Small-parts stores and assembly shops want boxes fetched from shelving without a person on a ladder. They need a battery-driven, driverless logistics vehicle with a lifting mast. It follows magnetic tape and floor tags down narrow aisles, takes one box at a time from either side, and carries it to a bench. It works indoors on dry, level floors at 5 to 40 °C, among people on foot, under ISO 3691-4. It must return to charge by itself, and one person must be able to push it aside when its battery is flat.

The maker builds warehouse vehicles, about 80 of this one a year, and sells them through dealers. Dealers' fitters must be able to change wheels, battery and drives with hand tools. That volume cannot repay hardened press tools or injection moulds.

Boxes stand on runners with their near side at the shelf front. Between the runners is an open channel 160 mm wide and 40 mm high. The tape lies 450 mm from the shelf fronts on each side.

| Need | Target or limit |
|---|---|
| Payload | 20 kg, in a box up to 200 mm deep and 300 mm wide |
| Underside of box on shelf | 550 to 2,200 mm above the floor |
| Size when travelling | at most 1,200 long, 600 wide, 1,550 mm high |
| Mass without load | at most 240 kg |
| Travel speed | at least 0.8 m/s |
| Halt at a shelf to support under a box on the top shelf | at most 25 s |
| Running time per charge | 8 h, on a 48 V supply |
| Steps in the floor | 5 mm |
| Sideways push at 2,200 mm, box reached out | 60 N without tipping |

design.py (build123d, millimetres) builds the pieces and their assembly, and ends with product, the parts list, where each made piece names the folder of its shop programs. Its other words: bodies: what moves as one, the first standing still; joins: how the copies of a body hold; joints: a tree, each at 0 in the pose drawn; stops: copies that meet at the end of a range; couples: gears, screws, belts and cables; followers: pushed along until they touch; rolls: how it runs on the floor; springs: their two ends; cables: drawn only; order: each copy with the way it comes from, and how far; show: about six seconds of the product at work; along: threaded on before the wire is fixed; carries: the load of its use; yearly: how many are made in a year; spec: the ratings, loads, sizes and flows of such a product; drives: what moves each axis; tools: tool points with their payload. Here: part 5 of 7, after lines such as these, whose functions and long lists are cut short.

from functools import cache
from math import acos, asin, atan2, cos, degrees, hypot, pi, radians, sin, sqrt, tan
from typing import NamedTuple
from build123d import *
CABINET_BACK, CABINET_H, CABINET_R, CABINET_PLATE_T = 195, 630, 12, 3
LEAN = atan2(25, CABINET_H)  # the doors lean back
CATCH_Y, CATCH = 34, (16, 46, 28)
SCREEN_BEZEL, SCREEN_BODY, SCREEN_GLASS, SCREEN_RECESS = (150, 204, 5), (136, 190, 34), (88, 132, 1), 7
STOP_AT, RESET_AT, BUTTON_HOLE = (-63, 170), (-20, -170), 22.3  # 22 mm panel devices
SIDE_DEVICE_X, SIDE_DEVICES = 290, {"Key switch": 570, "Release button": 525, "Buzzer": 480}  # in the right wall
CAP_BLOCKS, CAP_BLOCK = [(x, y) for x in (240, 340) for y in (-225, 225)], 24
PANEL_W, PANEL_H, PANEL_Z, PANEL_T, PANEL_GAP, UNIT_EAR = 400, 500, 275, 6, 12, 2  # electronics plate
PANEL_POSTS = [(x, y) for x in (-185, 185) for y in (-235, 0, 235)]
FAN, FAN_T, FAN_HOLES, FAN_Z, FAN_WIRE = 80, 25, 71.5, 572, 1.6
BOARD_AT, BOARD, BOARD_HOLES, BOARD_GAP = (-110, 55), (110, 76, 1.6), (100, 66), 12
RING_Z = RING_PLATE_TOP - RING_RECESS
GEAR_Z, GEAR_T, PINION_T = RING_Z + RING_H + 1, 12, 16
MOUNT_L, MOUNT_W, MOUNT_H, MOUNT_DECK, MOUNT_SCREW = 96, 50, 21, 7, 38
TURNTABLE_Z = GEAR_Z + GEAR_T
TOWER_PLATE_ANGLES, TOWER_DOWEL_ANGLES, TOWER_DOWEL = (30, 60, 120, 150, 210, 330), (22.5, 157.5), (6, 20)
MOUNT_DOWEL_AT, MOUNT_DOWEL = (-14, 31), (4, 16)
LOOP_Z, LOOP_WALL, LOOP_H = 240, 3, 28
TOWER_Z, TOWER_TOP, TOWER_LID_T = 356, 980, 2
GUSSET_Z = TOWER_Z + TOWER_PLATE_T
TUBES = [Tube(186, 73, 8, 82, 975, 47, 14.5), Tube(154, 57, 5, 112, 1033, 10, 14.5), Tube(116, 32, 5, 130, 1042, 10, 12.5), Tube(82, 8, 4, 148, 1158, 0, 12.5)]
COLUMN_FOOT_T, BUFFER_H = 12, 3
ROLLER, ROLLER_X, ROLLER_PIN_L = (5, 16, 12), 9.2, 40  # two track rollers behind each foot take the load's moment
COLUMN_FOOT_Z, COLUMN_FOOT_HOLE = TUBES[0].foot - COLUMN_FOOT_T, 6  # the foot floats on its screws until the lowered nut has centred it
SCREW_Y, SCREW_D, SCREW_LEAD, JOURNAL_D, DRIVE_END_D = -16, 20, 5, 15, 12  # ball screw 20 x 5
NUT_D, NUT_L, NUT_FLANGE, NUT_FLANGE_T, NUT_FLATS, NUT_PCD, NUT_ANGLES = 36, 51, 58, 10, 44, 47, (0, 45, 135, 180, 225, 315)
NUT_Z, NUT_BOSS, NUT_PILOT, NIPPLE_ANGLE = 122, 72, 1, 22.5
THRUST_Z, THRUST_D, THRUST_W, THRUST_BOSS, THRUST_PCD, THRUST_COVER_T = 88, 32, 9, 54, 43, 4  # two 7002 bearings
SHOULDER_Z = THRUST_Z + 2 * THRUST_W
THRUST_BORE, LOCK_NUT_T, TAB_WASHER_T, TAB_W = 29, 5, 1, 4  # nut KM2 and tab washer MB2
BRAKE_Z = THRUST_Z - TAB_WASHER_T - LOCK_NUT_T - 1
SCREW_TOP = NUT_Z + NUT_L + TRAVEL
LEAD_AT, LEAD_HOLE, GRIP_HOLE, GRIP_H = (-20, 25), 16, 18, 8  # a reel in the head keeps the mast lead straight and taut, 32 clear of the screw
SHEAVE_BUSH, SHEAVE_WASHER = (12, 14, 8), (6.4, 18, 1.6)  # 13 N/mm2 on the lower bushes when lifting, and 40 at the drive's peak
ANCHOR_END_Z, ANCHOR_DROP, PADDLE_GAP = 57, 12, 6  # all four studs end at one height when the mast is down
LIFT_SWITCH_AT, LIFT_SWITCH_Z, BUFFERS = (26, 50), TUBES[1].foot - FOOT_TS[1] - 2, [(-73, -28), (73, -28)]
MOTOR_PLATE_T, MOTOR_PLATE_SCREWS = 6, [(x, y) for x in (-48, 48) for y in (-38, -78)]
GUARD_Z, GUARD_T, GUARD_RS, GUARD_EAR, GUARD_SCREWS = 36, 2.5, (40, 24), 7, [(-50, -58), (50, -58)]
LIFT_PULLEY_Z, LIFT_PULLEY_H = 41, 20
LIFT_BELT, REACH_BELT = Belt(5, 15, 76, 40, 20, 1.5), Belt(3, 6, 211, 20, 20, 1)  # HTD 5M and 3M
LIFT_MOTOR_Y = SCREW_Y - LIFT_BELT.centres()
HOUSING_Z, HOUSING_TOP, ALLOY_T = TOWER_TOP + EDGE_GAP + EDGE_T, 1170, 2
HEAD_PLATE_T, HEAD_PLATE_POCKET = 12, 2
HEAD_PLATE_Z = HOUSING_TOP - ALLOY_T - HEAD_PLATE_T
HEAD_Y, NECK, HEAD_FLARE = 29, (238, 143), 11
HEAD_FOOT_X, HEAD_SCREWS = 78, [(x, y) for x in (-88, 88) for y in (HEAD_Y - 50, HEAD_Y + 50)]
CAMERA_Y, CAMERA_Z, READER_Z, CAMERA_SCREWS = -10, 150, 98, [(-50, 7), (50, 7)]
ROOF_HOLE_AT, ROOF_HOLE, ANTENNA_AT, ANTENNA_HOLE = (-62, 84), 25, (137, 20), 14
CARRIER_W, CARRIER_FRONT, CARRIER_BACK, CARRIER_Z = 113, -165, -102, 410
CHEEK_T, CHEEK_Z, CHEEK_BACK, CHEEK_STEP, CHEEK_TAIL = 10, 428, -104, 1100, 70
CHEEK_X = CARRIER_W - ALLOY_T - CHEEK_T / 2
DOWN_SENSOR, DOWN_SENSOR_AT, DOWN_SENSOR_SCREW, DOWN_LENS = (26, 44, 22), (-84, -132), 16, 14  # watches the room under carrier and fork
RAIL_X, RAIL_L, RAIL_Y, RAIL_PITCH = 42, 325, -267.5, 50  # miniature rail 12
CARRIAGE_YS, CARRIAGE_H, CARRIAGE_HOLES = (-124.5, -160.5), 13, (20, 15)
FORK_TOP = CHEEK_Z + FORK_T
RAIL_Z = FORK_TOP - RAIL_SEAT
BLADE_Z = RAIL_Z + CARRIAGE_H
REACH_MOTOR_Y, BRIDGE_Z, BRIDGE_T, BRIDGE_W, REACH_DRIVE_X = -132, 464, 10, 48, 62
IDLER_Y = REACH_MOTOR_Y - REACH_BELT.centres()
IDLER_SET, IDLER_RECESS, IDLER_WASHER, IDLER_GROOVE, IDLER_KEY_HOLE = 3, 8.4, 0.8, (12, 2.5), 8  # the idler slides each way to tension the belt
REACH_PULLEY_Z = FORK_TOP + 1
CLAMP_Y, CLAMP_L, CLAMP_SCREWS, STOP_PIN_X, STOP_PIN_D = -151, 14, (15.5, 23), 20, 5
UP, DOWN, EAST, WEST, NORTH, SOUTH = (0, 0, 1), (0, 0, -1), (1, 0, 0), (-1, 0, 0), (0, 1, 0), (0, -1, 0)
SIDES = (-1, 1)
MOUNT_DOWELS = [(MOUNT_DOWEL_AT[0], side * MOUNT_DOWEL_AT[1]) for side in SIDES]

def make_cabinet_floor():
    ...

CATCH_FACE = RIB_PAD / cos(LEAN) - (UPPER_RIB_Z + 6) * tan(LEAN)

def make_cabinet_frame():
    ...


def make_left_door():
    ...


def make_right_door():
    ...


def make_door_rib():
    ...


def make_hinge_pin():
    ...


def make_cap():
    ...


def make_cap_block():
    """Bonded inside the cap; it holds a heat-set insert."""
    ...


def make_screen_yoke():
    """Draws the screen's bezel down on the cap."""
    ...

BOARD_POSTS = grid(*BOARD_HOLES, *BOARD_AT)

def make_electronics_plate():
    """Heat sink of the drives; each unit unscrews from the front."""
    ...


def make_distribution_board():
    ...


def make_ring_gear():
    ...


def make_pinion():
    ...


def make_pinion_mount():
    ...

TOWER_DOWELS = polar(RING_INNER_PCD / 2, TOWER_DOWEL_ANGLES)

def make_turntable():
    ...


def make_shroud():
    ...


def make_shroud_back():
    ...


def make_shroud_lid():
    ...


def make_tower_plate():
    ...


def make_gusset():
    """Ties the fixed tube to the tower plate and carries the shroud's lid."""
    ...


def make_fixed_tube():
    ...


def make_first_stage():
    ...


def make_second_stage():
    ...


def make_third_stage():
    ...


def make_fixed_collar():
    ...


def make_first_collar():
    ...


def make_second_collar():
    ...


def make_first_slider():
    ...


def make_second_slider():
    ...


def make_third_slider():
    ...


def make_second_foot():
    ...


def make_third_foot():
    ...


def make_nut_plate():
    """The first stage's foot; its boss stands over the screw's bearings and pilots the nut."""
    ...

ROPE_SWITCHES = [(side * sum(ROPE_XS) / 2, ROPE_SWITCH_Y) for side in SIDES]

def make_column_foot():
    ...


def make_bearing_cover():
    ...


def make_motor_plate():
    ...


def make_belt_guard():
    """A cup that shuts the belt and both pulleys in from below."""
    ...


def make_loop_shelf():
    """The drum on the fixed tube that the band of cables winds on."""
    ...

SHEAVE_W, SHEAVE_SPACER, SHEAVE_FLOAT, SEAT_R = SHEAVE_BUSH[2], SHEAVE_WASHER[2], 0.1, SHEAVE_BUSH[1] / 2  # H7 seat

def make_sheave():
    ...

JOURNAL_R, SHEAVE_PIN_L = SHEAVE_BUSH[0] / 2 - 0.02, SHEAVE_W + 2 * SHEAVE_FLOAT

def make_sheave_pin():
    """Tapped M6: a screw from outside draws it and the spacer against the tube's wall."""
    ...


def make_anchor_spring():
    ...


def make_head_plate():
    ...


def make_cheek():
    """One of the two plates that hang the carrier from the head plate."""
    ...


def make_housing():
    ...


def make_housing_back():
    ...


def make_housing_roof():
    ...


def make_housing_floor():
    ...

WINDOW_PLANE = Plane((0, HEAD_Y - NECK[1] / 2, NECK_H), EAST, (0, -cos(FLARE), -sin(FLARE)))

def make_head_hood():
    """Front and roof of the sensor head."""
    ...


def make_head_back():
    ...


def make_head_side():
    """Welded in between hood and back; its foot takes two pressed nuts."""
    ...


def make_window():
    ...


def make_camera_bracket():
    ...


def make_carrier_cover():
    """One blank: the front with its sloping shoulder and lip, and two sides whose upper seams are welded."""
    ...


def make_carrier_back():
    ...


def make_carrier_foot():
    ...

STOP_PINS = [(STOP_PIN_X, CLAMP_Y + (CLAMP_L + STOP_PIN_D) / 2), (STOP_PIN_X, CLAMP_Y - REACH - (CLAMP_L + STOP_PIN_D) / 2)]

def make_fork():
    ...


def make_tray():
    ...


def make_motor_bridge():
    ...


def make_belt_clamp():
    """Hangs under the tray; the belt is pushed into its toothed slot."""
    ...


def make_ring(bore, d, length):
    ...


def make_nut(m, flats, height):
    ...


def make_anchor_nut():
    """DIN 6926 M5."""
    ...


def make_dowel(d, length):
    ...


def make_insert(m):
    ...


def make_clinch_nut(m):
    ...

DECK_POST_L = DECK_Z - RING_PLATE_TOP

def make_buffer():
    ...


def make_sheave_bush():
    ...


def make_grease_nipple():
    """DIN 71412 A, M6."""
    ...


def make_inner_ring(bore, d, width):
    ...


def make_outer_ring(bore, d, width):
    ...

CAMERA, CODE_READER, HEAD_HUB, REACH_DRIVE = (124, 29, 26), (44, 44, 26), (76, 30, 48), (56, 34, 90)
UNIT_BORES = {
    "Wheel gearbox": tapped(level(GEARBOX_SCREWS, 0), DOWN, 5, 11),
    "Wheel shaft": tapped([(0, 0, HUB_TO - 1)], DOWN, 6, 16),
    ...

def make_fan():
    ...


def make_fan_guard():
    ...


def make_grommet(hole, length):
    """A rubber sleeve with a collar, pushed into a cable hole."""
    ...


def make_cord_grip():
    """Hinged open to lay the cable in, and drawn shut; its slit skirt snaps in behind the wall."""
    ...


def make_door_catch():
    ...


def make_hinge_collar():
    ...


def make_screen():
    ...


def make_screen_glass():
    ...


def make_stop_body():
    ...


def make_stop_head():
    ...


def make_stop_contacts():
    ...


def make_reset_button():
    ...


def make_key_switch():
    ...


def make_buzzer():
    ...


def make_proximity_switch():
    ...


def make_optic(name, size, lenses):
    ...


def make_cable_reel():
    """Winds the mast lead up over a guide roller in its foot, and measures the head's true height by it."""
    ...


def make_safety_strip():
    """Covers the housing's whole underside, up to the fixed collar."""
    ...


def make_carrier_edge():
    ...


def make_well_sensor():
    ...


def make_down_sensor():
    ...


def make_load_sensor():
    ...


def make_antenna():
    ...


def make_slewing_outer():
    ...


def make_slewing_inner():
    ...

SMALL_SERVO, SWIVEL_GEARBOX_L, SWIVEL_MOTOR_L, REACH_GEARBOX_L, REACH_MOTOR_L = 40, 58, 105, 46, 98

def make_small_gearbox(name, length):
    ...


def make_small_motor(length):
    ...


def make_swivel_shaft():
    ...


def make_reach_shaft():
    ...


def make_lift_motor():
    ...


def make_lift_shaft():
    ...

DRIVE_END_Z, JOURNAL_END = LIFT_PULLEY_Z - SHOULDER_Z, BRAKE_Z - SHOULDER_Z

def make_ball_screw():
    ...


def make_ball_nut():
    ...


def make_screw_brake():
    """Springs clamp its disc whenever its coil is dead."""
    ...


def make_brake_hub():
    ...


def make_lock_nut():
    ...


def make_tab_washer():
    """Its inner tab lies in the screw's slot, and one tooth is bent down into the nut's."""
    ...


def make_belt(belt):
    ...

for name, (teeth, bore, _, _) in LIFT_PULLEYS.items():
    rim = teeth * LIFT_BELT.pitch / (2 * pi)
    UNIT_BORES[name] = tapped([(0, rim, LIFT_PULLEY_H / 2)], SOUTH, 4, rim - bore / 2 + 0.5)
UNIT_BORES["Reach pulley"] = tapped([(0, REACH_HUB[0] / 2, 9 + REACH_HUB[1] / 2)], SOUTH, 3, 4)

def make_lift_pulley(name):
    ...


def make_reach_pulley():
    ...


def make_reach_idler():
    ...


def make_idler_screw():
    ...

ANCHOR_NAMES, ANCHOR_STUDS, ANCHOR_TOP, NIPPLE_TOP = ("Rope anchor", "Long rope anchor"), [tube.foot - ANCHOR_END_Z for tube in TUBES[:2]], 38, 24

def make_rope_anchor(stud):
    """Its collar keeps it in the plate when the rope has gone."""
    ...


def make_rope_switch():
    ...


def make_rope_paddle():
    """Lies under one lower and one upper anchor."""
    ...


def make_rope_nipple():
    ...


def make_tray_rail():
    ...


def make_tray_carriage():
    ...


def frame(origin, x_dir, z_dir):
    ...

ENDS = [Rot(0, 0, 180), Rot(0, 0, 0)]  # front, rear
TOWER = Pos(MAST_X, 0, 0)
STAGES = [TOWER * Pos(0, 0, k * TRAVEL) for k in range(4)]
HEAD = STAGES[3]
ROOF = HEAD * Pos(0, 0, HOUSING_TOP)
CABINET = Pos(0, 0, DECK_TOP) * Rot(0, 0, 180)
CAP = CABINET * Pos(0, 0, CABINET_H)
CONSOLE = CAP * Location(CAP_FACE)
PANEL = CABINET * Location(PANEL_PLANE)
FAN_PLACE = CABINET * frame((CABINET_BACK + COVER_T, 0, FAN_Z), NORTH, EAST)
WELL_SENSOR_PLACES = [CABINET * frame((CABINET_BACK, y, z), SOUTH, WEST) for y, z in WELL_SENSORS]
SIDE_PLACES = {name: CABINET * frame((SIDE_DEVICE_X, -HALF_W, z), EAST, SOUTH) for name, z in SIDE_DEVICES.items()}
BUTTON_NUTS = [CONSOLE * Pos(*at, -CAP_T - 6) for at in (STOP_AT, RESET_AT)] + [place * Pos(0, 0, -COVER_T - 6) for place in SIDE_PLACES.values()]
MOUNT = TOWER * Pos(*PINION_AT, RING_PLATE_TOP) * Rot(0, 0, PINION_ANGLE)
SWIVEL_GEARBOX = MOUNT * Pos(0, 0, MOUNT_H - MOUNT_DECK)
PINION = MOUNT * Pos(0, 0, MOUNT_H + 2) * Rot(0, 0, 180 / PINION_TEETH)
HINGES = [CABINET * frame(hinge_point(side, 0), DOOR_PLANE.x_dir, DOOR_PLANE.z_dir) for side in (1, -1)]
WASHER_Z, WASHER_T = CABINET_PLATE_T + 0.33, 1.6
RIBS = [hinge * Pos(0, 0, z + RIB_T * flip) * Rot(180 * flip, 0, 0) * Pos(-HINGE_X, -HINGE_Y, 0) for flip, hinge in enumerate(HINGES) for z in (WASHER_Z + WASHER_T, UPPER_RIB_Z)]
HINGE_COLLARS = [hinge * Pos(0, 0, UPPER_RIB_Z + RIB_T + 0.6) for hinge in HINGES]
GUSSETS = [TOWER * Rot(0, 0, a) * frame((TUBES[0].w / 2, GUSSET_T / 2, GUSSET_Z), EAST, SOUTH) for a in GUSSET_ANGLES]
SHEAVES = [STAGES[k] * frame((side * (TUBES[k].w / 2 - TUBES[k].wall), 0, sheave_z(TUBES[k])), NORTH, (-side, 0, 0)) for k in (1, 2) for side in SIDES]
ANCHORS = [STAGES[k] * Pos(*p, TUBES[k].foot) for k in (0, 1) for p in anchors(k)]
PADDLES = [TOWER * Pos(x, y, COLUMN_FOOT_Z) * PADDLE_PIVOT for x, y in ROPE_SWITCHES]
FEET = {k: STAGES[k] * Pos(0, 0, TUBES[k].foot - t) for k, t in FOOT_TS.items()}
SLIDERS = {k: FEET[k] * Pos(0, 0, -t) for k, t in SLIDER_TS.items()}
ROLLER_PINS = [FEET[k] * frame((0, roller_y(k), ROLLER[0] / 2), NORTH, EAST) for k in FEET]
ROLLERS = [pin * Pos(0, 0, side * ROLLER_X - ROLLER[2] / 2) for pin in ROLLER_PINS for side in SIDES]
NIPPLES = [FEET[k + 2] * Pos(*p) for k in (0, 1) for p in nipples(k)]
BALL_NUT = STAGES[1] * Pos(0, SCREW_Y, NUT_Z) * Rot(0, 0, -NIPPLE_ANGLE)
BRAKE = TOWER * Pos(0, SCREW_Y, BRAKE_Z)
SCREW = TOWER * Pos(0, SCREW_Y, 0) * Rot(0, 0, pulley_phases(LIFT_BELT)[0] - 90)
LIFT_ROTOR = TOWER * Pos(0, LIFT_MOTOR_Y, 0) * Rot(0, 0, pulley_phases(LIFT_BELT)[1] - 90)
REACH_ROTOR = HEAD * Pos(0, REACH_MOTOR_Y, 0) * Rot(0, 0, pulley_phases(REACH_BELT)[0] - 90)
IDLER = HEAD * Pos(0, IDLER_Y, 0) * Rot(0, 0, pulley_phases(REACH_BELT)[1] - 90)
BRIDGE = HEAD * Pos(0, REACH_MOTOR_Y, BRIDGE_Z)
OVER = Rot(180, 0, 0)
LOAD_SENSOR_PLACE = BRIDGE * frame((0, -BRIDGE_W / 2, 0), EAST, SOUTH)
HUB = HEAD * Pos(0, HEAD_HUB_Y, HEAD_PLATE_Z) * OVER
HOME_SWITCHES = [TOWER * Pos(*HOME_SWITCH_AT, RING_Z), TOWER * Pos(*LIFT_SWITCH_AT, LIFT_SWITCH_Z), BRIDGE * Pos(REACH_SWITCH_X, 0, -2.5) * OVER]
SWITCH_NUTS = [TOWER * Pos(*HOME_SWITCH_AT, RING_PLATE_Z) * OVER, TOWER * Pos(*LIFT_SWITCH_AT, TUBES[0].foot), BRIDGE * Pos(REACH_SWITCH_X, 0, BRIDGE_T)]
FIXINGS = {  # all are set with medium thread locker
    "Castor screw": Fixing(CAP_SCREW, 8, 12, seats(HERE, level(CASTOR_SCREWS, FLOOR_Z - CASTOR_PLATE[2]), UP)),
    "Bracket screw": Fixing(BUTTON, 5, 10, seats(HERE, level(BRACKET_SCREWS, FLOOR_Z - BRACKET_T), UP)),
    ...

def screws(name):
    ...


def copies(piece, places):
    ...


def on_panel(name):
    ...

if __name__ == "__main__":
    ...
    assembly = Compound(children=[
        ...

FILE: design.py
        CABINET * make_cabinet_floor(),  # Cabinet floor-1
        CAP * Pos(0, 0, -CABINET_PLATE_T) * make_cabinet_frame(),  # Cabinet frame-1
        CABINET * make_left_door(),  # Left door-1
        CABINET * make_right_door(),  # Right door-1
        *copies(make_door_rib(), RIBS),  # Door rib
        *copies(make_hinge_pin(), [hinge * Pos(0, 0, CABINET_H / cos(LEAN) + 0.24) for hinge in HINGES]),  # Hinge pin
        *copies(make_ring(8.4, 16, WASHER_T), [hinge * Pos(0, 0, WASHER_Z) for hinge in HINGES]),  # Door washer
        *copies(make_hinge_collar(), HINGE_COLLARS),  # Hinge collar
        *copies(make_door_catch(), [CAP * Pos(CATCH_FACE - CATCH[0] / 2, side * CATCH_Y, -CABINET_PLATE_T) for side in (1, -1)]),  # Door catch
        CAP * make_cap(),  # Cap-1
        *copies(make_cap_block(), [CAP * Pos(x, y, 0) * Rot(0, 0, 180 * (y < 0)) for x, y in CAP_BLOCKS]),  # Cap block
        *copies(make_insert(4), [CAP * Pos(x, y, 0) * OVER for x, y in CAP_BLOCKS]),  # Cap insert
        CONSOLE * make_screen(),  # Screen-1
        CONSOLE * Pos(0, 0, SCREEN_BEZEL[2] - SCREEN_RECESS) * make_screen_glass(),  # Screen glass-1
        CONSOLE * Pos(0, 0, -SCREEN_BODY[2]) * make_screen_yoke(),  # Screen yoke-1
        CONSOLE * Pos(*STOP_AT) * make_stop_body(),  # Stop body-1
        CONSOLE * Pos(*STOP_AT) * make_stop_head(),  # Stop head-1
        CONSOLE * Pos(*STOP_AT) * make_stop_contacts(),  # Stop contacts-1
        CONSOLE * Pos(*RESET_AT) * make_reset_button(),  # Reset button-1
        SIDE_PLACES["Key switch"] * make_key_switch(),  # Key switch-1
        SIDE_PLACES["Release button"] * make_reset_button(),  # Release button-1
        SIDE_PLACES["Buzzer"] * make_buzzer(),  # Buzzer-1
        *copies(make_ring(22, 29, 6), BUTTON_NUTS),  # Button nut
        FAN_PLACE * make_fan(),  # Fan-1
        FAN_PLACE * Pos(0, 0, FAN_T) * make_fan_guard(),  # Fan guard-1
        *copies(make_well_sensor(), WELL_SENSOR_PLACES),  # Well sensor
        *copies(make_ring(4, 7.1, PANEL_GAP), [PANEL * Pos(x, y, -PANEL_GAP) for x, y in PANEL_POSTS]),  # Panel standoff
        PANEL * make_electronics_plate(),  # Electronics plate-1
        *copies(make_ring(3, 4.2, BOARD_GAP), [PANEL * Pos(x, y, 0) for x, y in BOARD_POSTS]),  # Board standoff
        PANEL * Pos(*BOARD_AT, BOARD_GAP) * make_distribution_board(),  # Distribution board-1
        on_panel("Wheel drive"),  # Wheel drive-1
        on_panel("Lift drive"),  # Lift drive-1
        on_panel("Swivel drive"),  # Swivel drive-1
        on_panel("Isolator"),  # Isolator-1
        on_panel("Main fuse"),  # Main fuse-1
        *[on_panel(name) for name in ("Contactor", "Second contactor")],  # Contactor
        on_panel("Precharge relay"),  # Precharge relay-1
        on_panel("Brake relay"),  # Brake relay-1
        on_panel("Lock relay"),  # Lock relay-1
        on_panel("Service socket"),  # Service socket-1
        on_panel("Release battery"),  # Release battery-1
        on_panel("Tilt sensor"),  # Tilt sensor-1
        on_panel("Fuse block"),  # Fuse block-1
        on_panel("Charge relay"),  # Charge relay-1
        on_panel("Converter"),  # Converter-1
        on_panel("Safety controller"),  # Safety controller-1
        on_panel("IO module"),  # IO module-1
        on_panel("Vehicle computer"),  # Vehicle computer-1
        on_panel("Mast terminals"),  # Mast terminals-1
        TOWER * Pos(0, 0, RING_Z) * make_slewing_outer(),  # Slewing ring outer-1
        TOWER * Pos(0, 0, RING_Z) * make_slewing_inner(),  # Slewing ring inner-1
        TOWER * Pos(0, 0, GEAR_Z) * make_ring_gear(),  # Ring gear-1
        TOWER * Pos(0, 0, TURNTABLE_Z) * make_turntable(),  # Turntable-1
        *copies(make_dowel(*TOWER_DOWEL), [TOWER * Pos(x, y, GUSSET_Z - 2 - TOWER_DOWEL[1]) for x, y in TOWER_DOWELS]),  # Tower dowel
        MOUNT * make_pinion_mount(),  # Pinion mount-1
        *copies(make_dowel(*MOUNT_DOWEL), [MOUNT * Pos(x, y, -MOUNT_DOWEL[1] / 2) for x, y in MOUNT_DOWELS]),  # Mount dowel
        SWIVEL_GEARBOX * make_small_gearbox("Swivel gearbox", SWIVEL_GEARBOX_L),  # Swivel gearbox-1
        SWIVEL_GEARBOX * Pos(0, 0, -SWIVEL_GEARBOX_L) * make_small_motor(SWIVEL_MOTOR_L),  # Swivel motor-1
        PINION * Pos(0, 0, -MOUNT_DECK - 2) * make_swivel_shaft(),  # Swivel shaft-1
        PINION * make_pinion(),  # Pinion-1
        PINION * Pos(0, 0, PINION_T) * make_ring(4.3, 16, 1.5),  # Pinion washer-1
        *copies(make_proximity_switch(), HOME_SWITCHES),  # Home switch
        *copies(make_nut(8, 13, 4), SWITCH_NUTS),  # Switch nut
        TOWER * Pos(0, 0, TOWER_Z) * make_tower_plate(),  # Tower plate-1
        *copies(make_gusset(), GUSSETS),  # Gusset
        TOWER * Pos(0, 0, TOWER_Z) * make_shroud(),  # Shroud-1
        TOWER * Pos(0, 0, TOWER_Z) * make_shroud_back(),  # Shroud back-1
        TOWER * Pos(0, 0, TOWER_TOP - TOWER_LID_T) * make_shroud_lid(),  # Shroud lid-1
        STAGES[0] * Pos(0, 0, TUBES[0].foot) * make_fixed_tube(),  # Fixed tube-1
        STAGES[1] * Pos(0, 0, TUBES[1].foot) * make_first_stage(),  # First stage-1
        STAGES[2] * Pos(0, 0, TUBES[2].foot) * make_second_stage(),  # Second stage-1
        STAGES[3] * Pos(0, 0, TUBES[3].foot) * make_third_stage(),  # Third stage-1
        STAGES[0] * Pos(0, 0, TUBES[0].top) * make_fixed_collar(),  # Fixed collar-1
        STAGES[1] * Pos(0, 0, TUBES[1].top) * make_first_collar(),  # First collar-1
        STAGES[2] * Pos(0, 0, TUBES[2].top) * make_second_collar(),  # Second collar-1
        STAGES[0] * Pos(0, 0, COLUMN_FOOT_Z) * make_column_foot(),  # Column foot-1
        TOWER * Pos(*LEAD_AT, THRUST_Z) * make_cord_grip(),  # Cord grip-1
        SLIDERS[1] * make_first_slider(),  # First slider-1
        SLIDERS[2] * make_second_slider(),  # Second slider-1
        SLIDERS[3] * make_third_slider(),  # Third slider-1
        FEET[1] * make_nut_plate(),  # Nut plate-1
        FEET[2] * make_second_foot(),  # Second foot-1
        FEET[3] * make_third_foot(),  # Third foot-1
        *copies(make_dowel(ROLLER[0], ROLLER_PIN_L), [pin * Pos(0, 0, -ROLLER_PIN_L / 2) for pin in ROLLER_PINS]),  # Roller pin
        *copies(make_inner_ring(*ROLLER), ROLLERS),  # Guide roller inner
        *copies(make_outer_ring(*ROLLER), ROLLERS),  # Guide roller outer
        *copies(make_buffer(), [TOWER * Pos(x, y, TUBES[0].foot) * OVER for x, y in BUFFERS]),  # Buffer
        SCREW * Pos(0, 0, SHOULDER_Z) * make_ball_screw(),  # Ball screw-1
        BALL_NUT * make_ball_nut(),  # Ball nut-1
        STAGES[1] * frame((NUT_FLANGE / 2, SCREW_Y, NUT_Z + NUT_FLANGE_T / 2), NORTH, EAST) * make_grease_nipple(),  # Grease nipple-1
        BRAKE * make_screw_brake(),  # Screw brake-1
        SCREW * Pos(0, 0, BRAKE_Z) * make_brake_hub(),  # Brake hub-1
        SCREW * Pos(0, 0, SCREW_TOP) * make_ring(9, 28, 3),  # Stop washer-1
        *copies(make_inner_ring(JOURNAL_D, THRUST_D, THRUST_W), [SCREW * Pos(0, 0, THRUST_Z + k * THRUST_W) for k in (0, 1)]),  # Screw bearing inner
        *copies(make_outer_ring(JOURNAL_D, THRUST_D, THRUST_W), [SCREW * Pos(0, 0, THRUST_Z + k * THRUST_W) for k in (0, 1)]),  # Screw bearing outer
        SCREW * Pos(0, 0, THRUST_Z) * make_tab_washer(),  # Tab washer-1
        SCREW * Pos(0, 0, THRUST_Z - TAB_WASHER_T - LOCK_NUT_T) * make_lock_nut(),  # Lock nut-1
        TOWER * Pos(0, SCREW_Y, SHOULDER_Z) * make_bearing_cover(),  # Bearing cover-1
        TOWER * Pos(0, 0, COLUMN_FOOT_Z - MOTOR_PLATE_T) * make_motor_plate(),  # Motor plate-1
        TOWER * Pos(0, LIFT_MOTOR_Y, COLUMN_FOOT_Z) * OVER * make_lift_motor(),  # Lift motor-1
        LIFT_ROTOR * Pos(0, 0, COLUMN_FOOT_Z) * OVER * make_lift_shaft(),  # Lift shaft-1
        SCREW * Pos(0, 0, LIFT_PULLEY_Z) * make_lift_pulley("Screw pulley"),  # Screw pulley-1
        LIFT_ROTOR * Pos(0, 0, LIFT_PULLEY_Z) * make_lift_pulley("Motor pulley"),  # Motor pulley-1
        TOWER * frame((0, SCREW_Y, LIFT_PULLEY_Z + LIFT_BELT.flange + 1), SOUTH, UP) * make_belt(LIFT_BELT),  # Lift belt-1
        TOWER * Pos(0, 0, GUARD_Z) * make_belt_guard(),  # Belt guard-1
        TOWER * Pos(0, 0, LOOP_Z) * make_loop_shelf(),  # Loop shelf-1
        *copies(make_ring(*SHEAVE_WASHER), SHEAVES),  # Sheave spacer
        *copies(make_sheave_bush(), [place * Pos(0, 0, SHEAVE_SPACER + SHEAVE_FLOAT) for place in SHEAVES]),  # Sheave bush
        *copies(make_sheave(), [place * Pos(0, 0, SHEAVE_SPACER + SHEAVE_FLOAT) for place in SHEAVES]),  # Sheave
        *copies(make_sheave_pin(), [place * Pos(0, 0, SHEAVE_SPACER + SHEAVE_PIN_L) for place in SHEAVES]),  # Sheave pin
        *copies(make_rope_anchor(ANCHOR_STUDS[0]), ANCHORS[:2]),  # Rope anchor
        *copies(make_rope_anchor(ANCHOR_STUDS[1]), ANCHORS[2:]),  # Long rope anchor
        *copies(make_anchor_spring(), [place * Pos(0, 0, -COLUMN_FOOT_T) for place in ANCHORS]),  # Anchor spring
        *copies(make_anchor_nut(), [place * Pos(0, 0, -COLUMN_FOOT_T) * OVER for place in ANCHORS]),  # Anchor nut
        *copies(make_rope_switch(), [TOWER * Pos(x, y, COLUMN_FOOT_Z) for x, y in ROPE_SWITCHES]),  # Rope switch
        *copies(make_rope_paddle(), PADDLES),  # Rope paddle
        *copies(make_rope_nipple(), NIPPLES),  # Rope nipple
        HEAD * Pos(0, 0, HEAD_PLATE_Z) * make_head_plate(),  # Head plate-1
        *copies(make_cheek(), [HEAD * frame((side * CHEEK_X - CHEEK_T / 2, 0, CHEEK_Z), NORTH, EAST) for side in SIDES]),  # Cheek
        HEAD * Pos(0, 0, HOUSING_Z) * make_housing(),  # Housing-1
        HEAD * Pos(0, 0, HOUSING_Z) * make_housing_back(),  # Housing back-1
        ROOF * Pos(0, 0, -ALLOY_T) * make_housing_roof(),  # Housing roof-1
        HEAD * Pos(0, 0, HOUSING_Z) * make_housing_floor(),  # Housing floor-1
        HEAD * Pos(0, 0, HOUSING_Z) * make_safety_strip(),  # Safety strip-1
        ROOF * Pos(*ROOF_HOLE_AT) * make_grommet(ROOF_HOLE, ALLOY_T + HEAD_PLATE_T),  # Roof grommet-1
        ROOF * make_cable_reel(),  # Cable reel-1
        ROOF * make_head_hood(),  # Head hood-1
        ROOF * make_head_back(),  # Head back-1
        *copies(make_head_side(), [ROOF * Pos(0, HEAD_Y, 0) * end * Pos(0, -HEAD_Y, 0) for end in ENDS]),  # Head side
        ROOF * Location(WINDOW_PLANE) * make_window(),  # Window-1
        *copies(make_clinch_nut(4), [ROOF * Pos(x, y, ALLOY_T) for x, y in HEAD_SCREWS]),  # Head nut
        ROOF * make_camera_bracket(),  # Camera bracket-1
        ROOF * frame((0, CAMERA_Y, CAMERA_Z), EAST, SOUTH) * make_optic("Depth camera", CAMERA, (-47, -10, 10, 47)),  # Depth camera-1
        ROOF * frame((0, CAMERA_Y, READER_Z), EAST, SOUTH) * make_optic("Code reader", CODE_READER, (0,)),  # Code reader-1
        HUB * make_optic("Head hub", HEAD_HUB, ()),  # Head hub-1
        ROOF * Pos(*ANTENNA_AT) * make_antenna(),  # Antenna-1
        HEAD * Pos(0, 0, CARRIER_Z) * make_carrier_cover(),  # Carrier cover-1
        HEAD * frame((0, CARRIER_BACK, CARRIER_Z), EAST, SOUTH) * make_carrier_back(),  # Carrier back-1
        HEAD * Pos(0, 0, CHEEK_Z) * make_carrier_foot(),  # Carrier foot-1
        HEAD * Pos(0, CARRIER_BACK, CARRIER_Z) * make_carrier_edge(),  # Carrier edge-1
        HEAD * Pos(*DOWN_SENSOR_AT, CHEEK_Z) * make_down_sensor(),  # Down sensor-1
        HEAD * Pos(0, 0, CHEEK_Z) * make_fork(),  # Fork-1
        *copies(make_tray_rail(), [HEAD * Pos(side * RAIL_X, RAIL_Y, RAIL_Z) for side in SIDES]),  # Tray rail
        *copies(make_tray_carriage(), [HEAD * Pos(side * RAIL_X, y, RAIL_Z) for side in SIDES for y in CARRIAGE_YS]),  # Tray carriage
        HEAD * Pos(0, 0, BLADE_Z) * make_tray(),  # Tray-1
        HEAD * Pos(0, CLAMP_Y, BLADE_Z) * make_belt_clamp(),  # Belt clamp-1
        *copies(make_insert(3), [HEAD * Pos(x, CLAMP_Y, BLADE_Z) for x in CLAMP_SCREWS]),  # Clamp insert
        *copies(make_dowel(STOP_PIN_D, 16), [HEAD * Pos(x, y, FORK_TOP - 7) for x, y in STOP_PINS]),  # Stop pin
        BRIDGE * make_motor_bridge(),  # Motor bridge-1
        LOAD_SENSOR_PLACE * make_load_sensor(),  # Load sensor-1
        BRIDGE * Pos(0, 0, BRIDGE_T) * OVER * make_small_gearbox("Reach gearbox", REACH_GEARBOX_L),  # Reach gearbox-1
        BRIDGE * Pos(0, 0, BRIDGE_T + REACH_GEARBOX_L) * OVER * make_small_motor(REACH_MOTOR_L),  # Reach motor-1
        REACH_ROTOR * Pos(0, 0, BRIDGE_Z + BRIDGE_T) * OVER * make_reach_shaft(),  # Reach shaft-1
        REACH_ROTOR * Pos(0, 0, REACH_PULLEY_Z) * make_reach_pulley(),  # Reach pulley-1
        IDLER * Pos(0, 0, REACH_PULLEY_Z) * make_reach_idler(),  # Reach idler-1
        IDLER * Pos(0, 0, FORK_TOP + IDLER_WASHER) * make_idler_screw(),  # Idler screw-1
        IDLER * Pos(0, 0, FORK_TOP) * make_ring(4.3, 9, IDLER_WASHER),  # Idler washer-1
        HEAD * frame((0, IDLER_Y, CHEEK_Z + IDLER_RECESS), NORTH, DOWN) * make_nut(4, 7, 3.2),  # Idler nut-1
        HEAD * frame((0, REACH_MOTOR_Y, REACH_PULLEY_Z + REACH_BELT.flange + 0.5), SOUTH, UP) * make_belt(REACH_BELT),  # Reach belt-1
        BRIDGE * Pos(REACH_DRIVE_X, 0, BRIDGE_T) * make_optic("Reach drive", REACH_DRIVE, ()),  # Reach drive-1
        *screws("Castor screw"),  # Castor screw
        *screws("Bracket screw"),  # Bracket screw
        *screws("Keeper screw"),  # Keeper screw
        *screws("Pan screw"),  # Pan screw
        *screws("Pan unit screw"),  # Pan unit screw
        *screws("Scanner screw"),  # Scanner screw
        *screws("Gearbox screw"),  # Gearbox screw
        *screws("Wheel screw"),  # Wheel screw
        *screws("Spring screw"),  # Spring screw
        *screws("Actuator screw"),  # Actuator screw
        *screws("Loop tray screw"),  # Loop tray screw
        *screws("Deck screw"),  # Deck screw
        *screws("Pinion lid screw"),  # Pinion lid screw
        *screws("Cabinet screw"),  # Cabinet screw
        *screws("Panel screw"),  # Panel screw
        *screws("Unit screw"),  # Unit screw
        *screws("Board screw"),  # Board screw
        *screws("Fan screw"),  # Fan screw
        *screws("Fan guard screw"),  # Fan guard screw
        *screws("Well sensor screw"),  # Well sensor screw
        *screws("Catch screw"),  # Catch screw
        *screws("Hinge screw"),  # Hinge screw
        *screws("Cap screw"),  # Cap screw
        *screws("Yoke screw"),  # Yoke screw
        *screws("Outer ring screw"),  # Outer ring screw
        *screws("Inner ring screw"),  # Inner ring screw
        *screws("Mount screw"),  # Mount screw
        *screws("Swivel gearbox screw"),  # Swivel gearbox screw
        *screws("Pinion screw"),  # Pinion screw
        *screws("Tower plate screw"),  # Tower plate screw
        *screws("Gusset foot screw"),  # Gusset foot screw
        *screws("Gusset screw"),  # Gusset screw
        *screws("Shelf screw"),  # Shelf screw
        *screws("Lid screw"),  # Lid screw
        *screws("Column foot screw"),  # Column foot screw
        *screws("Slider screw"),  # Slider screw
        *screws("Short slider screw"),  # Short slider screw
        *screws("Foot block screw"),  # Foot block screw
        *screws("Fixed collar screw"),  # Fixed collar screw
        *screws("Collar screw"),  # Collar screw
        *screws("Nut screw"),  # Nut screw
        *screws("Brake screw"),  # Brake screw
        *screws("Rope switch screw"),  # Rope switch screw
        *screws("Bearing cover screw"),  # Bearing cover screw
        *screws("Motor plate screw"),  # Motor plate screw
        *screws("Servo screw"),  # Servo screw
        *screws("Guard screw"),  # Guard screw
        *screws("Sheave screw"),  # Sheave screw
        *screws("Stop screw"),  # Stop screw
        *screws("Pulley screw"),  # Pulley screw
        *screws("Head plate screw"),  # Head plate screw
        *screws("Cheek screw"),  # Cheek screw
        *screws("Carrier foot screw"),  # Carrier foot screw
        *screws("Housing floor screw"),  # Housing floor screw
        *screws("Carrier back screw"),  # Carrier back screw
        *screws("Carrier side screw"),  # Carrier side screw
        *screws("Bridge screw"),  # Bridge screw
        *screws("Fork screw"),  # Fork screw
        *screws("Rail screw"),  # Rail screw
        *screws("Tray screw"),  # Tray screw
        *screws("Clamp screw"),  # Clamp screw
        *screws("Reach gearbox screw"),  # Reach gearbox screw
        *screws("Reach drive screw"),  # Reach drive screw
        *screws("Reach pulley screw"),  # Reach pulley screw
        *screws("Sensor head screw"),  # Sensor head screw
        *screws("Camera bracket screw"),  # Camera bracket screw
        *screws("Camera screw"),  # Camera screw
        *screws("Hub screw"),  # Hub screw
        *screws("Reel screw"),  # Reel screw
        *screws("Down sensor screw"),  # Down sensor screw
        *screws("Load sensor screw"),  # Load sensor screw
    ])

# ======== Pieces

STEEL, SHEET_STEEL, ALLOY, SHEET_ALLOY, EXTRUDED, ACETAL = "mild steel S235", "steel DC01", "aluminium 6061-T6", "aluminium 5052-H32", "aluminium 6063-T6", "acetal (POM)"
ORANGE, GREY, DARK, SILVER, BLACK, ZINC = "#e8480f paint", "#c9cacb paint", "#2a2a2c paint", "#bfc1c4 aluminium", "black plastic", "zinc steel"
MADE = [
    (STEEL, DARK, ["Floor plate", "Side web", "Cross wall", "Bulkhead", "Ring plate", "Spring beam", "Pivot lug", "Battery gate", "Fork"]),
    (SHEET_STEEL, ORANGE, ["Skirt", "Skirt bracket", "Band", "Deck", "Pinion lid", "Cabinet body", "Cabinet floor", "Cabinet frame", "Left door", "Right door", "Door rib", "Shroud", "Shroud back", "Shroud lid"]),
    (SHEET_STEEL, ZINC, ["Battery hook", "Sensor pan", "Screen yoke", "Wheel lock", "Lock wedge"]),
    (STEEL, ZINC, ["Bearing cover", "Motor plate"]),
    ("steel C45", "blackened steel", ["Ring gear", "Pinion"]),
    ("stainless steel 303", "stainless steel", ["Pivot pin", "Sheave pin"]),
    ("stainless steel 304", "stainless steel", ["Hinge pin"]),
    ("free-cutting steel 11SMnPb30", ZINC, ["Spring post", "Sheave"]),
    ("spring steel", "blackened steel", ["Wheel spring", "Wedge spring", "Anchor spring"]),
    (ALLOY, "aluminium", ["Swing arm", "Electronics plate", "Pinion mount", "Tower plate", "Gusset", "Column foot", "Nut plate", "Second foot", "Third foot", "Head plate", "Cheek", "Motor bridge"]),
    (ALLOY, "#2a2a2c aluminium", ["Turntable", "Tray"]),
    (ALLOY, SILVER, ["Carrier foot"]),
    (EXTRUDED, SILVER, ["Fixed tube", "First stage", "Second stage", "Third stage"]),
    (SHEET_ALLOY, GREY, ["Housing", "Housing back", "Housing roof", "Housing floor", "Head hood", "Head back", "Head side", "Carrier cover", "Carrier back"]),
    (SHEET_ALLOY, "aluminium", ["Camera bracket"]),
    (ACETAL, "#c9cacb plastic", ["Fixed collar", "First collar", "Second collar", "First slider", "Second slider", "Third slider"]),
    ("ABS", "#c9cacb plastic", ["Cap", "Cap block"]),
    ("PA12", "white plastic", ["Belt clamp", "Belt guard", "Loop shelf", "Loop tray"]),
    ("acrylic", "white plastic", ["Side strip", "Rear strip"]),
    ("acrylic", "#d9707a plastic", ["Window"]),
    ("FR4", "green", ["Distribution board"]),
]


def thread(d, pitch, start, end, male=True):
    return {"male": male, "d": d, "pitch": pitch, "from": [0, 0, start], "to": [0, 0, end]}


OWN_THREADS = {
    "Deck post": [thread(5, 0.8, 0, -8), thread(5, 0.8, DECK_POST_L, DECK_POST_L - 10, False)],
    "Home switch": [thread(8, 1, 0, -30)],
    "Switch nut": [thread(8, 1, 0, 4, False)],
    **{name: [thread(5, 0.8, ANCHOR_DROP - 2, -stud)] for name, stud in zip(ANCHOR_NAMES, ANCHOR_STUDS)},
    "Anchor nut": [thread(5, 0.8, 0, 7.1, False)],
    "Lock screw": [thread(5, 0.8, 0, -7)],
    "Grease nipple": [thread(6, 1, 0, -5.5)],
    "Idler screw": [thread(4, 0.7, 0, -8)],
    **{name: [thread(22, 1, 0, -14)] for name in ("Stop body", "Reset button", *SIDE_DEVICES)},
    "Button nut": [thread(22, 1, 0, 6, False)],
    "Ball screw": [thread(JOURNAL_D, 1, -2 * THRUST_W + 1, JOURNAL_END)],
    "Lock nut": [thread(JOURNAL_D, 1, 0, LOCK_NUT_T, False)],
}
CASTOR = "plate castor 100 high, swivelling, polyurethane wheel 75 on ball bearings, 100 kg"
WHEEL = "drive wheel 200 x 40, polyurethane on aluminium, bore 20 with keyway, 300 kg"
WHEEL_DRIVE = "servo gear motor 48 V 400 W with brake and encoder, right-angle planetary gearbox 30:1"
SWIVEL_DRIVE = "servo gear motor 48 V 100 W with brake and absolute encoder, planetary gearbox 20:1"
REACH_GEAR_MOTOR = "servo gear motor 48 V 50 W with brake and absolute encoder, planetary gearbox 10:1"
LIFT_SERVO = "servo motor 48 V 400 W 1.27 N m with brake and absolute encoder, 60 mm frame"
BALL_SCREW = "ball screw 20 x 5 with flange nut, ends machined"
SCREW_BRAKE = "flat spring-applied brake 24 V 9 W, 3.2 N m, 71 x 19, with keyed hub, bore 12"
TRACK_ROLLER = "needle track roller NATR5, 5 x 16 x 12, sealed, cylindrical"
LOCK_UNIT = "miniature linear actuator 24 V 1 A, 300 N, 15 mm/s, stroke 75, self-locking, with end switches"
SLEWING_RING = "sealed crossed roller slewing ring 220 x 295 x 25 with bolt holes"
THRUST_BEARING = "angular contact ball bearing 7002, 15 x 32 x 9, sealed"
GUIDE = "miniature profile rail guide, size 12, 325 long, two carriages"
SCREEN = "touch panel 7 inch 24 V 8 W"
STOP = "emergency stop button 22 mm, two break contacts, twist to release"
COLLECTOR = "charging collector 60 V 30 A with two sprung contacts"
SLACK_SWITCH = "slack-rope switch with sprung paddle, two positive-opening contacts, 3 N"
BOUGHT = {  # what it is, finish, material, grams
    "Castor plate": (CASTOR, ZINC, "steel", 153),
    "Castor fork": (CASTOR, "blackened steel", "steel", 194),
    "Castor wheel": (CASTOR, "#303030 rubber", "polyurethane", 87),
    "Pivot bush": ("flanged composite plain bush 16 x 18 x 12", "bronze", "bronze", 7),
    "Pivot shim": ("shim rings DIN 988 16 x 22, a pack of 1.5 made up to suit", "steel", "steel", 2),
    "Spring washer": ("shaft end washer 8.4 x 60 x 4", ZINC, "steel", 87),
    "Lock actuator": (LOCK_UNIT, BLACK, "aluminium", 190),
    "Lock rod": (LOCK_UNIT, "stainless steel", "steel", 35),
    "Lock screw": ("flat head shoulder screw DIN 923 M5 x 2.5", ZINC, "steel", 4),
    "Lock pin": ("spring pin ISO 8752 4 x 55", "blackened steel", "steel", 4),
    "Wedge pin": ("spring pin ISO 8752 4 x 45", "blackened steel", "steel", 3),
    "Wheel gearbox": (WHEEL_DRIVE, "aluminium", "steel", 2300),
    "Wheel motor": (WHEEL_DRIVE, DARK, "steel", 1900),
    "Wheel shaft": (WHEEL_DRIVE, "steel", "steel", 240),
    "Wheel hub": (WHEEL, "#2a2a2c aluminium", "aluminium", 720),
    "Wheel tyre": (WHEEL, "#303030 rubber", "polyurethane", 330),
    "Wheel washer": ("shaft end washer 6.6 x 30 x 3", ZINC, "steel", 16),
    "Battery": ("lithium iron phosphate battery 48 V 40 Ah with protection board, thermistors and a recessed handle", BLACK, "steel", 21000),
    "Glide tape": ("self-adhesive UHMW polyethylene glide tape 24 x 1, 244 long", "white plastic", "plastic", 6),
    "Battery cushion": ("self-adhesive foam strip 30 x 12 with a glide film, 180 long", "black rubber", "foam", 6),
    "Guide sensor": ("magnetic tape guide sensor 24 V 1 W", BLACK, "aluminium", 250),
    "Tag reader": ("RFID floor tag reader 24 V 2 W", BLACK, "plastic", 220),

    "Charge collector": (COLLECTOR, BLACK, "plastic", 300),
    "Charge pad": (COLLECTOR, "copper", "copper", 60),
    "Scanner": ("safety laser scanner 24 V 4 W, 270 degrees, on its tilting mount", BLACK, "aluminium", 450),
    "Bumper": ("self-adhesive safety edge 20 x 35, hollow rubber with contact strip", "#262626 rubber", "rubber", 550),
    "Deck post": ("hexagon standoff M5 x 50, male and female", ZINC, "steel", 20),
    "Deck plug": ("snap-in hole plug 20, flat head", "#e8480f plastic", "nylon", 1),
    "Lamp": ("flexible LED signal strip 24 V 3 W", "#3a2320 plastic", "silicone", 80),
    "Door catch": ("magnetic door catch 46 x 16 x 28, push to open, 40 N", BLACK, "plastic", 40),
    "Hinge collar": ("set collar DIN 705 A 8", ZINC, "steel", 9),
    "Screen": (SCREEN, BLACK, "plastic", 620),
    "Screen glass": (SCREEN, "#e9ecee plastic", "glass", 30),
    "Stop body": (STOP, "yellow plastic", "plastic", 20),
    "Stop head": (STOP, "#c8201a plastic", "plastic", 14),
    "Stop contacts": (STOP, BLACK, "plastic", 30),
    "Reset button": ("flush push button 22 mm, one make contact", "#c9cacb plastic", "plastic", 25),
    "Release button": ("flush push button 22 mm, one make contact", BLACK, "plastic", 25),
    "Key switch": ("key switch 22 mm, three positions: off, run, service", BLACK, "plastic", 45),
    "Buzzer": ("panel buzzer 22 mm, 24 V 0.5 W, 90 dB", BLACK, "plastic", 20),
    "Button nut": ("panel ring nut M22 x 1", BLACK, "plastic", 3),
    "Fan": ("fan 80 x 80 x 25, 24 V 2 W", BLACK, "plastic", 85),
    "Fan guard": ("wire finger guard for an 80 fan", "chrome", "steel", 14),
    "Bulkhead grommet": ("push-in rubber grommet for a 32 hole", "black rubber", "rubber", 2),
    "Roof grommet": ("push-in rubber grommet for a 25 hole, 14 long", "black rubber", "rubber", 1),
    "Cord grip": ("split snap-in cord grip for an 18 hole in a 6 wall, for a plugged cable of 6", BLACK, "nylon", 3),
    "Wheel drive": ("two-channel servo drive 48 V, 2 x 15 A, 2 x 40 A peak, with brake outputs, safe torque off and 24 V logic supply", DARK, "aluminium", 750),
    "Lift drive": ("servo drive 48 V, 15 A, 40 A peak, with brake output, safe torque off and 24 V logic supply", DARK, "aluminium", 420),
    "Swivel drive": ("servo drive 48 V, 5 A, 12 A peak, with brake output, safe torque off and 24 V logic supply", DARK, "aluminium", 280),
    "Isolator": ("battery isolator switch 60 V 100 A", "#c8201a plastic", "plastic", 260),
    "Main fuse": ("fuse 80 V 63 A in its holder", BLACK, "plastic", 120),
    "Contactor": ("DC contactor 80 V 100 A, coil 24 V 4 W, with mirror contact", BLACK, "plastic", 380),
    "Precharge relay": ("precharge relay 60 V with 22 ohm resistor, coil 24 V 1 W", "grey plastic", "plastic", 130),
    "Brake relay": ("safety relay 24 V 2 W, two force-guided channels of 6 A, with feedback contact", "yellow plastic", "plastic", 200),
    "Lock relay": ("reversing safety relay 24 V 2 W, two force-guided changeover channels of 6 A, with feedback contact", "yellow plastic", "plastic", 160),
    "Service socket": ("shrouded two-pole charging socket 80 V 20 A with fuse", BLACK, "plastic", 70),
    "Release battery": ("nickel metal hydride buffer battery 24 V 0.8 Ah with trickle charger and fuse", BLACK, "plastic", 320),
    "Tilt sensor": ("two-axis safety tilt sensor 24 V 1 W", BLACK, "plastic", 50),
    "Fuse block": ("fuse block 80 V, two feeds, eight ways, with negative bar", BLACK, "plastic", 320),
    "Charge relay": ("two-pole DC contactor 80 V 40 A, coil 24 V 2 W", BLACK, "plastic", 210),
    "Converter": ("DC converter 48 V to 24 V 10 A", "aluminium", "aluminium", 760),
    "Safety controller": ("safety controller 24 V 6 W, 32 inputs, 16 outputs of 0.5 A, with encoder monitor, safety bus and Ethernet", "yellow plastic", "plastic", 480),
    "IO module": ("CAN input and output module 24 V 2 W", "grey plastic", "plastic", 200),
    "Vehicle computer": ("fanless vehicle computer 24 V 25 W with CAN and Ethernet switch", DARK, "aluminium", 1400),
    "Mast terminals": ("plug-in terminal block, twelve ways", "grey plastic", "plastic", 70),
    "Slewing ring outer": (SLEWING_RING, "steel", "steel", 2700),
    "Slewing ring inner": (SLEWING_RING, "steel", "steel", 2700),
    "Swivel gearbox": (SWIVEL_DRIVE, "aluminium", "steel", 420),
    "Swivel motor": (SWIVEL_DRIVE, DARK, "steel", 700),
    "Swivel shaft": (SWIVEL_DRIVE, "steel", "steel", 45),
    "Pinion washer": ("shaft end washer 4.3 x 16 x 1.5", ZINC, "steel", 2),
    "Home switch": ("inductive proximity switch M8 x 1, 24 V, 3 mm on steel and aluminium", "stainless steel", "steel", 15),
    "Switch nut": ("thin lock nut ISO 8675 M8 x 1", ZINC, "steel", 3),
    "Ball screw": (BALL_SCREW, "steel", "steel", 1850),
    "Ball nut": (BALL_SCREW, "steel", "steel", 370),
    "Grease nipple": ("grease nipple DIN 71412 A, M6", ZINC, "steel", 3),
    "Screw brake": (SCREW_BRAKE, "blackened steel", "steel", 400),
    "Brake hub": (SCREW_BRAKE, "steel", "steel", 40),
    "Guide roller inner": (TRACK_ROLLER, "steel", "steel", 4),
    "Guide roller outer": (TRACK_ROLLER, "steel", "steel", 10),
    "Sheave bush": ("wrapped PTFE composite bush 12 x 14 x 8", "bronze", "steel", 2),
    "Sheave spacer": ("large washer ISO 7093 6.4 x 18 x 1.6", "stainless steel", "steel", 3),
    "Stop washer": ("shaft end washer 9 x 28 x 3", ZINC, "steel", 13),
    "Screw bearing inner": (THRUST_BEARING, "steel", "steel", 11),
    "Screw bearing outer": (THRUST_BEARING, "steel", "steel", 19),
    "Lock nut": ("slotted lock nut KM2, M15 x 1", "blackened steel", "steel", 10),
    "Tab washer": ("tab washer MB2, 15 x 28 x 1", "steel", "steel", 3),
    "Lift motor": (LIFT_SERVO, DARK, "steel", 1800),
    "Lift shaft": (LIFT_SERVO, "steel", "steel", 65),
    "Screw pulley": ("timing pulley HTD 5M, 40 teeth, for 15 wide, without flanges, bore 12 with keyway", "aluminium", "aluminium", 150),
    "Motor pulley": ("timing pulley HTD 5M, 20 teeth, for 15 wide, bore 14 with keyway", "aluminium", "aluminium", 32),
    "Lift belt": ("timing belt HTD 380-5M-15", "black rubber", "rubber", 22),
    "Rope anchor": ("swaged stud terminal M5 x 37 for 2.5 mm wire rope, with collar and slotted end", "stainless steel", "steel", 10),
    "Long rope anchor": ("swaged stud terminal M5 x 67 for 2.5 mm wire rope, with collar and slotted end", "stainless steel", "steel", 14),
    "Anchor nut": ("self-locking flange nut DIN 6926 M5", ZINC, "steel", 2),
    "Rope switch": (SLACK_SWITCH, "yellow plastic", "plastic", 25),
    "Rope paddle": (SLACK_SWITCH, "stainless steel", "steel", 6),
    "Rope nipple": ("swaged shank stop for 2.5 mm wire rope", "stainless steel", "steel", 5),
    "Depth camera": ("depth camera, USB 5 V 3 W", BLACK, "aluminium", 120),
    "Code reader": ("fixed code reader 24 V 3 W", BLACK, "aluminium", 90),
    "Head hub": ("sensor hub 24 V 5 W with wireless LAN, single-pair Ethernet, USB, CAN and safety inputs", BLACK, "aluminium", 130),
    "Cable reel": ("spring cable reel for 2.2 m of 6 mm lead, 25 N, with slip rings for 48 V 5 A and data, and an absolute length encoder", BLACK, "aluminium", 1400),
    "Safety strip": ("self-adhesive pressure-sensitive safety cushion 25 high, cut to shape; trips at 3 and gives 12 more under 150 N", "#c9cacb rubber", "foam", 160),
    "Carrier edge": ("self-adhesive safety edge 10 x 16, hollow rubber with contact strip; trips at 2 and gives 7 more under 150 N", "#c9cacb rubber", "rubber", 20),
    "Down sensor": ("safety time-of-flight sensor 24 V 3 W, 110 degrees, 4 m", BLACK, "aluminium", 60),
    "Well sensor": ("safety time-of-flight sensor 24 V 3 W, 110 degrees, 4 m, with switched fields, in an angled case", BLACK, "aluminium", 70),
    "Load sensor": ("time-of-flight distance sensor 24 V 1 W, 1 m", BLACK, "plastic", 15),
    "Antenna": ("flat adhesive wireless LAN antenna", BLACK, "plastic", 15),
    "Tray rail": (GUIDE, "steel", "steel", 210),
    "Tray carriage": (GUIDE, "steel", "steel", 34),
    "Reach gearbox": (REACH_GEAR_MOTOR, "aluminium", "steel", 300),
    "Reach motor": (REACH_GEAR_MOTOR, DARK, "steel", 580),
    "Reach shaft": (REACH_GEAR_MOTOR, "steel", "steel", 35),
    "Reach pulley": ("timing pulley HTD 3M, 20 teeth, for 6 wide, one flange, bore 8", "aluminium", "aluminium", 8),
    "Reach idler": ("toothed idler HTD 3M, 20 teeth, for 6 wide, with 5 mm bearing", "aluminium", "aluminium", 8),
    "Idler screw": ("shoulder screw 5 x 9.5, M4, low head", "stainless steel", "steel", 3),
    "Stop pin": ("spring pin ISO 8752 5 x 16", "blackened steel", "steel", 2),
    "Reach belt": ("timing belt HTD 633-3M-6", "black rubber", "rubber", 10),
    "Reach drive": ("servo drive 48 V, 3 A, 8 A peak, with brake output, safe torque off and 24 V logic supply", DARK, "aluminium", 180),
}
STANDARD = {
    "Pivot clip": "DIN6799 12", "Door washer": "NYLON M8", "Panel standoff": "STANDOFF M4x12", "Board standoff": "STANDOFF M3x12",
    "Cap insert": "INSERT M4x6", "Head nut": "CLINCH M4", "Clamp insert": "INSERT M3x4", "Buffer": "FOOT 10x3", "Idler washer": "ISO7089 M4", "Idler nut": "ISO4032 M4",
    "Cabinet nut": "CLINCH M6", "Deck nut": "CLINCH M4", "Battery pad": "FOOT 10x3",
    "Roller pin": f"ISO2338 {ROLLER[0]}x{ROLLER_PIN_L}", "Tower dowel": "ISO2338 {}x{}".format(*TOWER_DOWEL), "Mount dowel": "ISO2338 {}x{}".format(*MOUNT_DOWEL),
    **{name: f"{f.standard} M{f.m}x{f.length}" for name, f in FIXINGS.items()},
}


def bought(name):
    what, finish, material, grams = BOUGHT[name]
    holes = [{"male": False, "d": b.d, "pitch": b.pitch, "from": list(b.at), "to": list(Vector(b.at) + Vector(b.way) * b.depth)} for b in UNIT_BORES.get(name, [])]
    threads = holes + OWN_THREADS.get(name, [])
    return {"bought": what, "finish": finish, "material": material, "grams": grams, **({"threads": threads} if threads else {}), **({"flexible": True} if name.endswith("belt") else {})}


PIECES = {
    **{name: {"folder": name.lower().replace(" ", "_"), "material": material, "finish": finish} for material, finish, names in MADE for name in names},
    **{name: bought(name) for name in BOUGHT},
    **{name: {"bought": what} for name, what in STANDARD.items()},
}


# ======== What moves as one


def nth(k, *names):
    return [f"{name}-{k}" for name in names]


def one(*names):
    return nth(1, *names)


def some(name, *numbers):
    return [f"{name}-{k}" for k in numbers]


def every(*names):
    return [f"{name}-{k + 1}" for name in names for k in range(len(FIXINGS[name].seats))]


def at(place, point=(0, 0, 0)):
    return list((place * Pos(point)).position)


def way(place, direction=UP):
    return list(Vector(at(place, direction)) - place.position)


LEFT_RIGHT, FOUR, SIX, HALVES = ((1, "left", -1), (2, "right", 1)), (1, 2, 3, 4), (1, 2, 3, 4, 5, 6), {1: (1, 2, 3, 4), 2: (5, 6, 7, 8)}
SHEAVE_MOUNTS, STAGE_BODIES = ("Sheave spacer", "Sheave pin", "Sheave screw"), ("tower", "first stage", "second stage", "head")
ANCHOR_COPIES, ANCHOR_PLATES = [c for name in ANCHOR_NAMES for c in some(name, 1, 2)], one("Column foot", "Nut plate")


def foot_screws(k):
    return range(4 * k - 3, 4 * k + 1)


def under_stage(k):
    return some("Foot block screw", *foot_screws(k)) + nth(k, "Roller pin") + some("Guide roller inner", 2 * k - 1, 2 * k)


BODIES = {
    "chassis": one("Floor plate"),
    "wheel lock": one("Wheel lock", "Lock rod") + some("Lock pin", 1, 2, 3),
    **{f"{side} wedge": nth(k, "Lock wedge", "Wedge pin") for k, side, _ in LEFT_RIGHT},
    **{f"{side} arm": nth(k, "Swing arm", "Wheel gearbox", "Wheel motor", "Spring post", "Spring washer", "Spring screw") + some("Pivot bush", 2 * k - 1, 2 * k) + some("Gearbox screw", *HALVES[k]) for k, side, _ in LEFT_RIGHT},
    **{f"{side} wheel": nth(k, "Wheel shaft", "Wheel hub", "Wheel tyre", "Wheel washer", "Wheel screw") for k, side, _ in LEFT_RIGHT},
    **{f"castor fork {k}": nth(k, "Castor fork") for k in FOUR},
    **{f"castor wheel {k}": nth(k, "Castor wheel") for k in FOUR},
    "left door": one("Left door") + some("Door rib", 1, 2),
    "right door": one("Right door") + some("Door rib", 3, 4),
    "stop button": one("Stop head"),
    "pinion": one("Pinion", "Swivel shaft", "Pinion washer", "Pinion screw"),
    "tower": one("Slewing ring inner", "Ring gear", "Turntable", "Tower plate", "Shroud", "Shroud back", "Shroud lid", "Fixed tube", "Fixed collar", "Column foot", "Bearing cover", "Screw brake", "Cord grip",
                 "Motor plate", "Lift motor", "Lift belt", "Belt guard", "Loop shelf")
    + some("Gusset", 1, 2, 3) + nth(2, "Home switch", "Switch nut") + [c for k in (1, 2) for c in nth(k, "Tower dowel", "Buffer", "Screw bearing outer", "Anchor spring", "Rope switch")]
    + every("Inner ring screw", "Tower plate screw", "Gusset foot screw", "Gusset screw", "Shelf screw", "Lid screw", "Column foot screw", "Fixed collar screw", "Bearing cover screw", "Brake screw",
            "Motor plate screw", "Servo screw", "Guard screw", "Rope switch screw"),
    "screw": one("Ball screw", "Stop washer", "Stop screw", "Tab washer", "Lock nut", "Brake hub", "Screw pulley", "Pulley screw") + some("Screw bearing inner", 1, 2),
    "lift rotor": one("Lift shaft", "Motor pulley") + ["Pulley screw-2"],
    "first stage": one("First stage", "First collar", "First slider", "Nut plate", "Ball nut", "Grease nipple") + under_stage(1) + every("Slider screw", "Nut screw") + some("Collar screw", *HALVES[1])
    + [c for k in (1, 2) for c in nth(k, *SHEAVE_MOUNTS) + nth(k + 2, "Anchor spring")],
    "second stage": one("Second stage", "Second collar", "Second foot", "Second slider") + under_stage(2) + some("Short slider screw", *HALVES[1]) + some("Collar screw", *HALVES[2]) + some("Rope nipple", 1, 2)
    + [c for k in (3, 4) for c in nth(k, *SHEAVE_MOUNTS)],
    **{f"anchor {k}": [stud, f"Anchor nut-{k}"] for k, stud in zip(FOUR, ANCHOR_COPIES)},
    **{f"paddle {k}": nth(k, "Rope paddle") for k in (1, 2)},
    **{f"sheave {k}": nth(k, "Sheave", "Sheave bush") for k in FOUR},
    **{f"roller {k}": nth(k, "Guide roller outer") for k in SIX},
    "head": one("Third stage", "Third foot", "Third slider", "Head plate", "Housing", "Housing back", "Housing roof", "Housing floor", "Safety strip", "Head hood", "Head back", "Window", "Camera bracket", "Depth camera",
                "Code reader", "Head hub", "Cable reel", "Antenna", "Carrier cover", "Carrier back", "Carrier foot", "Carrier edge", "Down sensor", "Load sensor", "Fork", "Motor bridge", "Reach gearbox", "Reach motor", "Reach drive",
                "Reach belt", "Idler screw", "Idler washer", "Idler nut", "Roof grommet")
    + [c for k in (1, 2) for c in nth(k, "Cheek", "Head side", "Tray rail", "Stop pin")] + nth(3, "Home switch", "Switch nut") + some("Head nut", *FOUR) + some("Rope nipple", 3, 4)
    + under_stage(3) + some("Short slider screw", *HALVES[2])
    + every("Head plate screw", "Cheek screw", "Carrier foot screw", "Housing floor screw", "Carrier back screw", "Carrier side screw", "Bridge screw", "Fork screw", "Rail screw",
            "Reach gearbox screw", "Reach drive screw", "Sensor head screw", "Camera bracket screw", "Camera screw", "Hub screw", "Reel screw", "Down sensor screw", "Load sensor screw"),
    "tray": one("Tray", "Belt clamp") + some("Tray carriage", *FOUR) + some("Clamp insert", 1, 2) + every("Tray screw", "Clamp screw"),
    "reach pulley": one("Reach shaft", "Reach pulley", "Reach pulley screw"),
    "reach idler": one("Reach idler"),
}


def joined(how, first, others):
    return [[first, other, how] for other in others]


JOINS = [
    *joined("weld", "Floor plate-1", some("Side web", 1, 2) + one("Cross wall", "Bulkhead") + some("Pivot lug", *FOUR)),
    *[j for web in some("Side web", 1, 2) for j in joined("weld", web, one("Cross wall", "Bulkhead", "Ring plate", "Spring beam"))],
    *joined("weld", "Ring plate-1", one("Cross wall", "Bulkhead")),
    *[j for k in (1, 2) for j in joined("weld", f"Skirt-{k}", some("Skirt bracket", *HALVES[k]))],
    ["Deck-1", "Band-1", "weld"],
    *joined("weld", "Cabinet body-1", one("Cabinet floor", "Cabinet frame")),
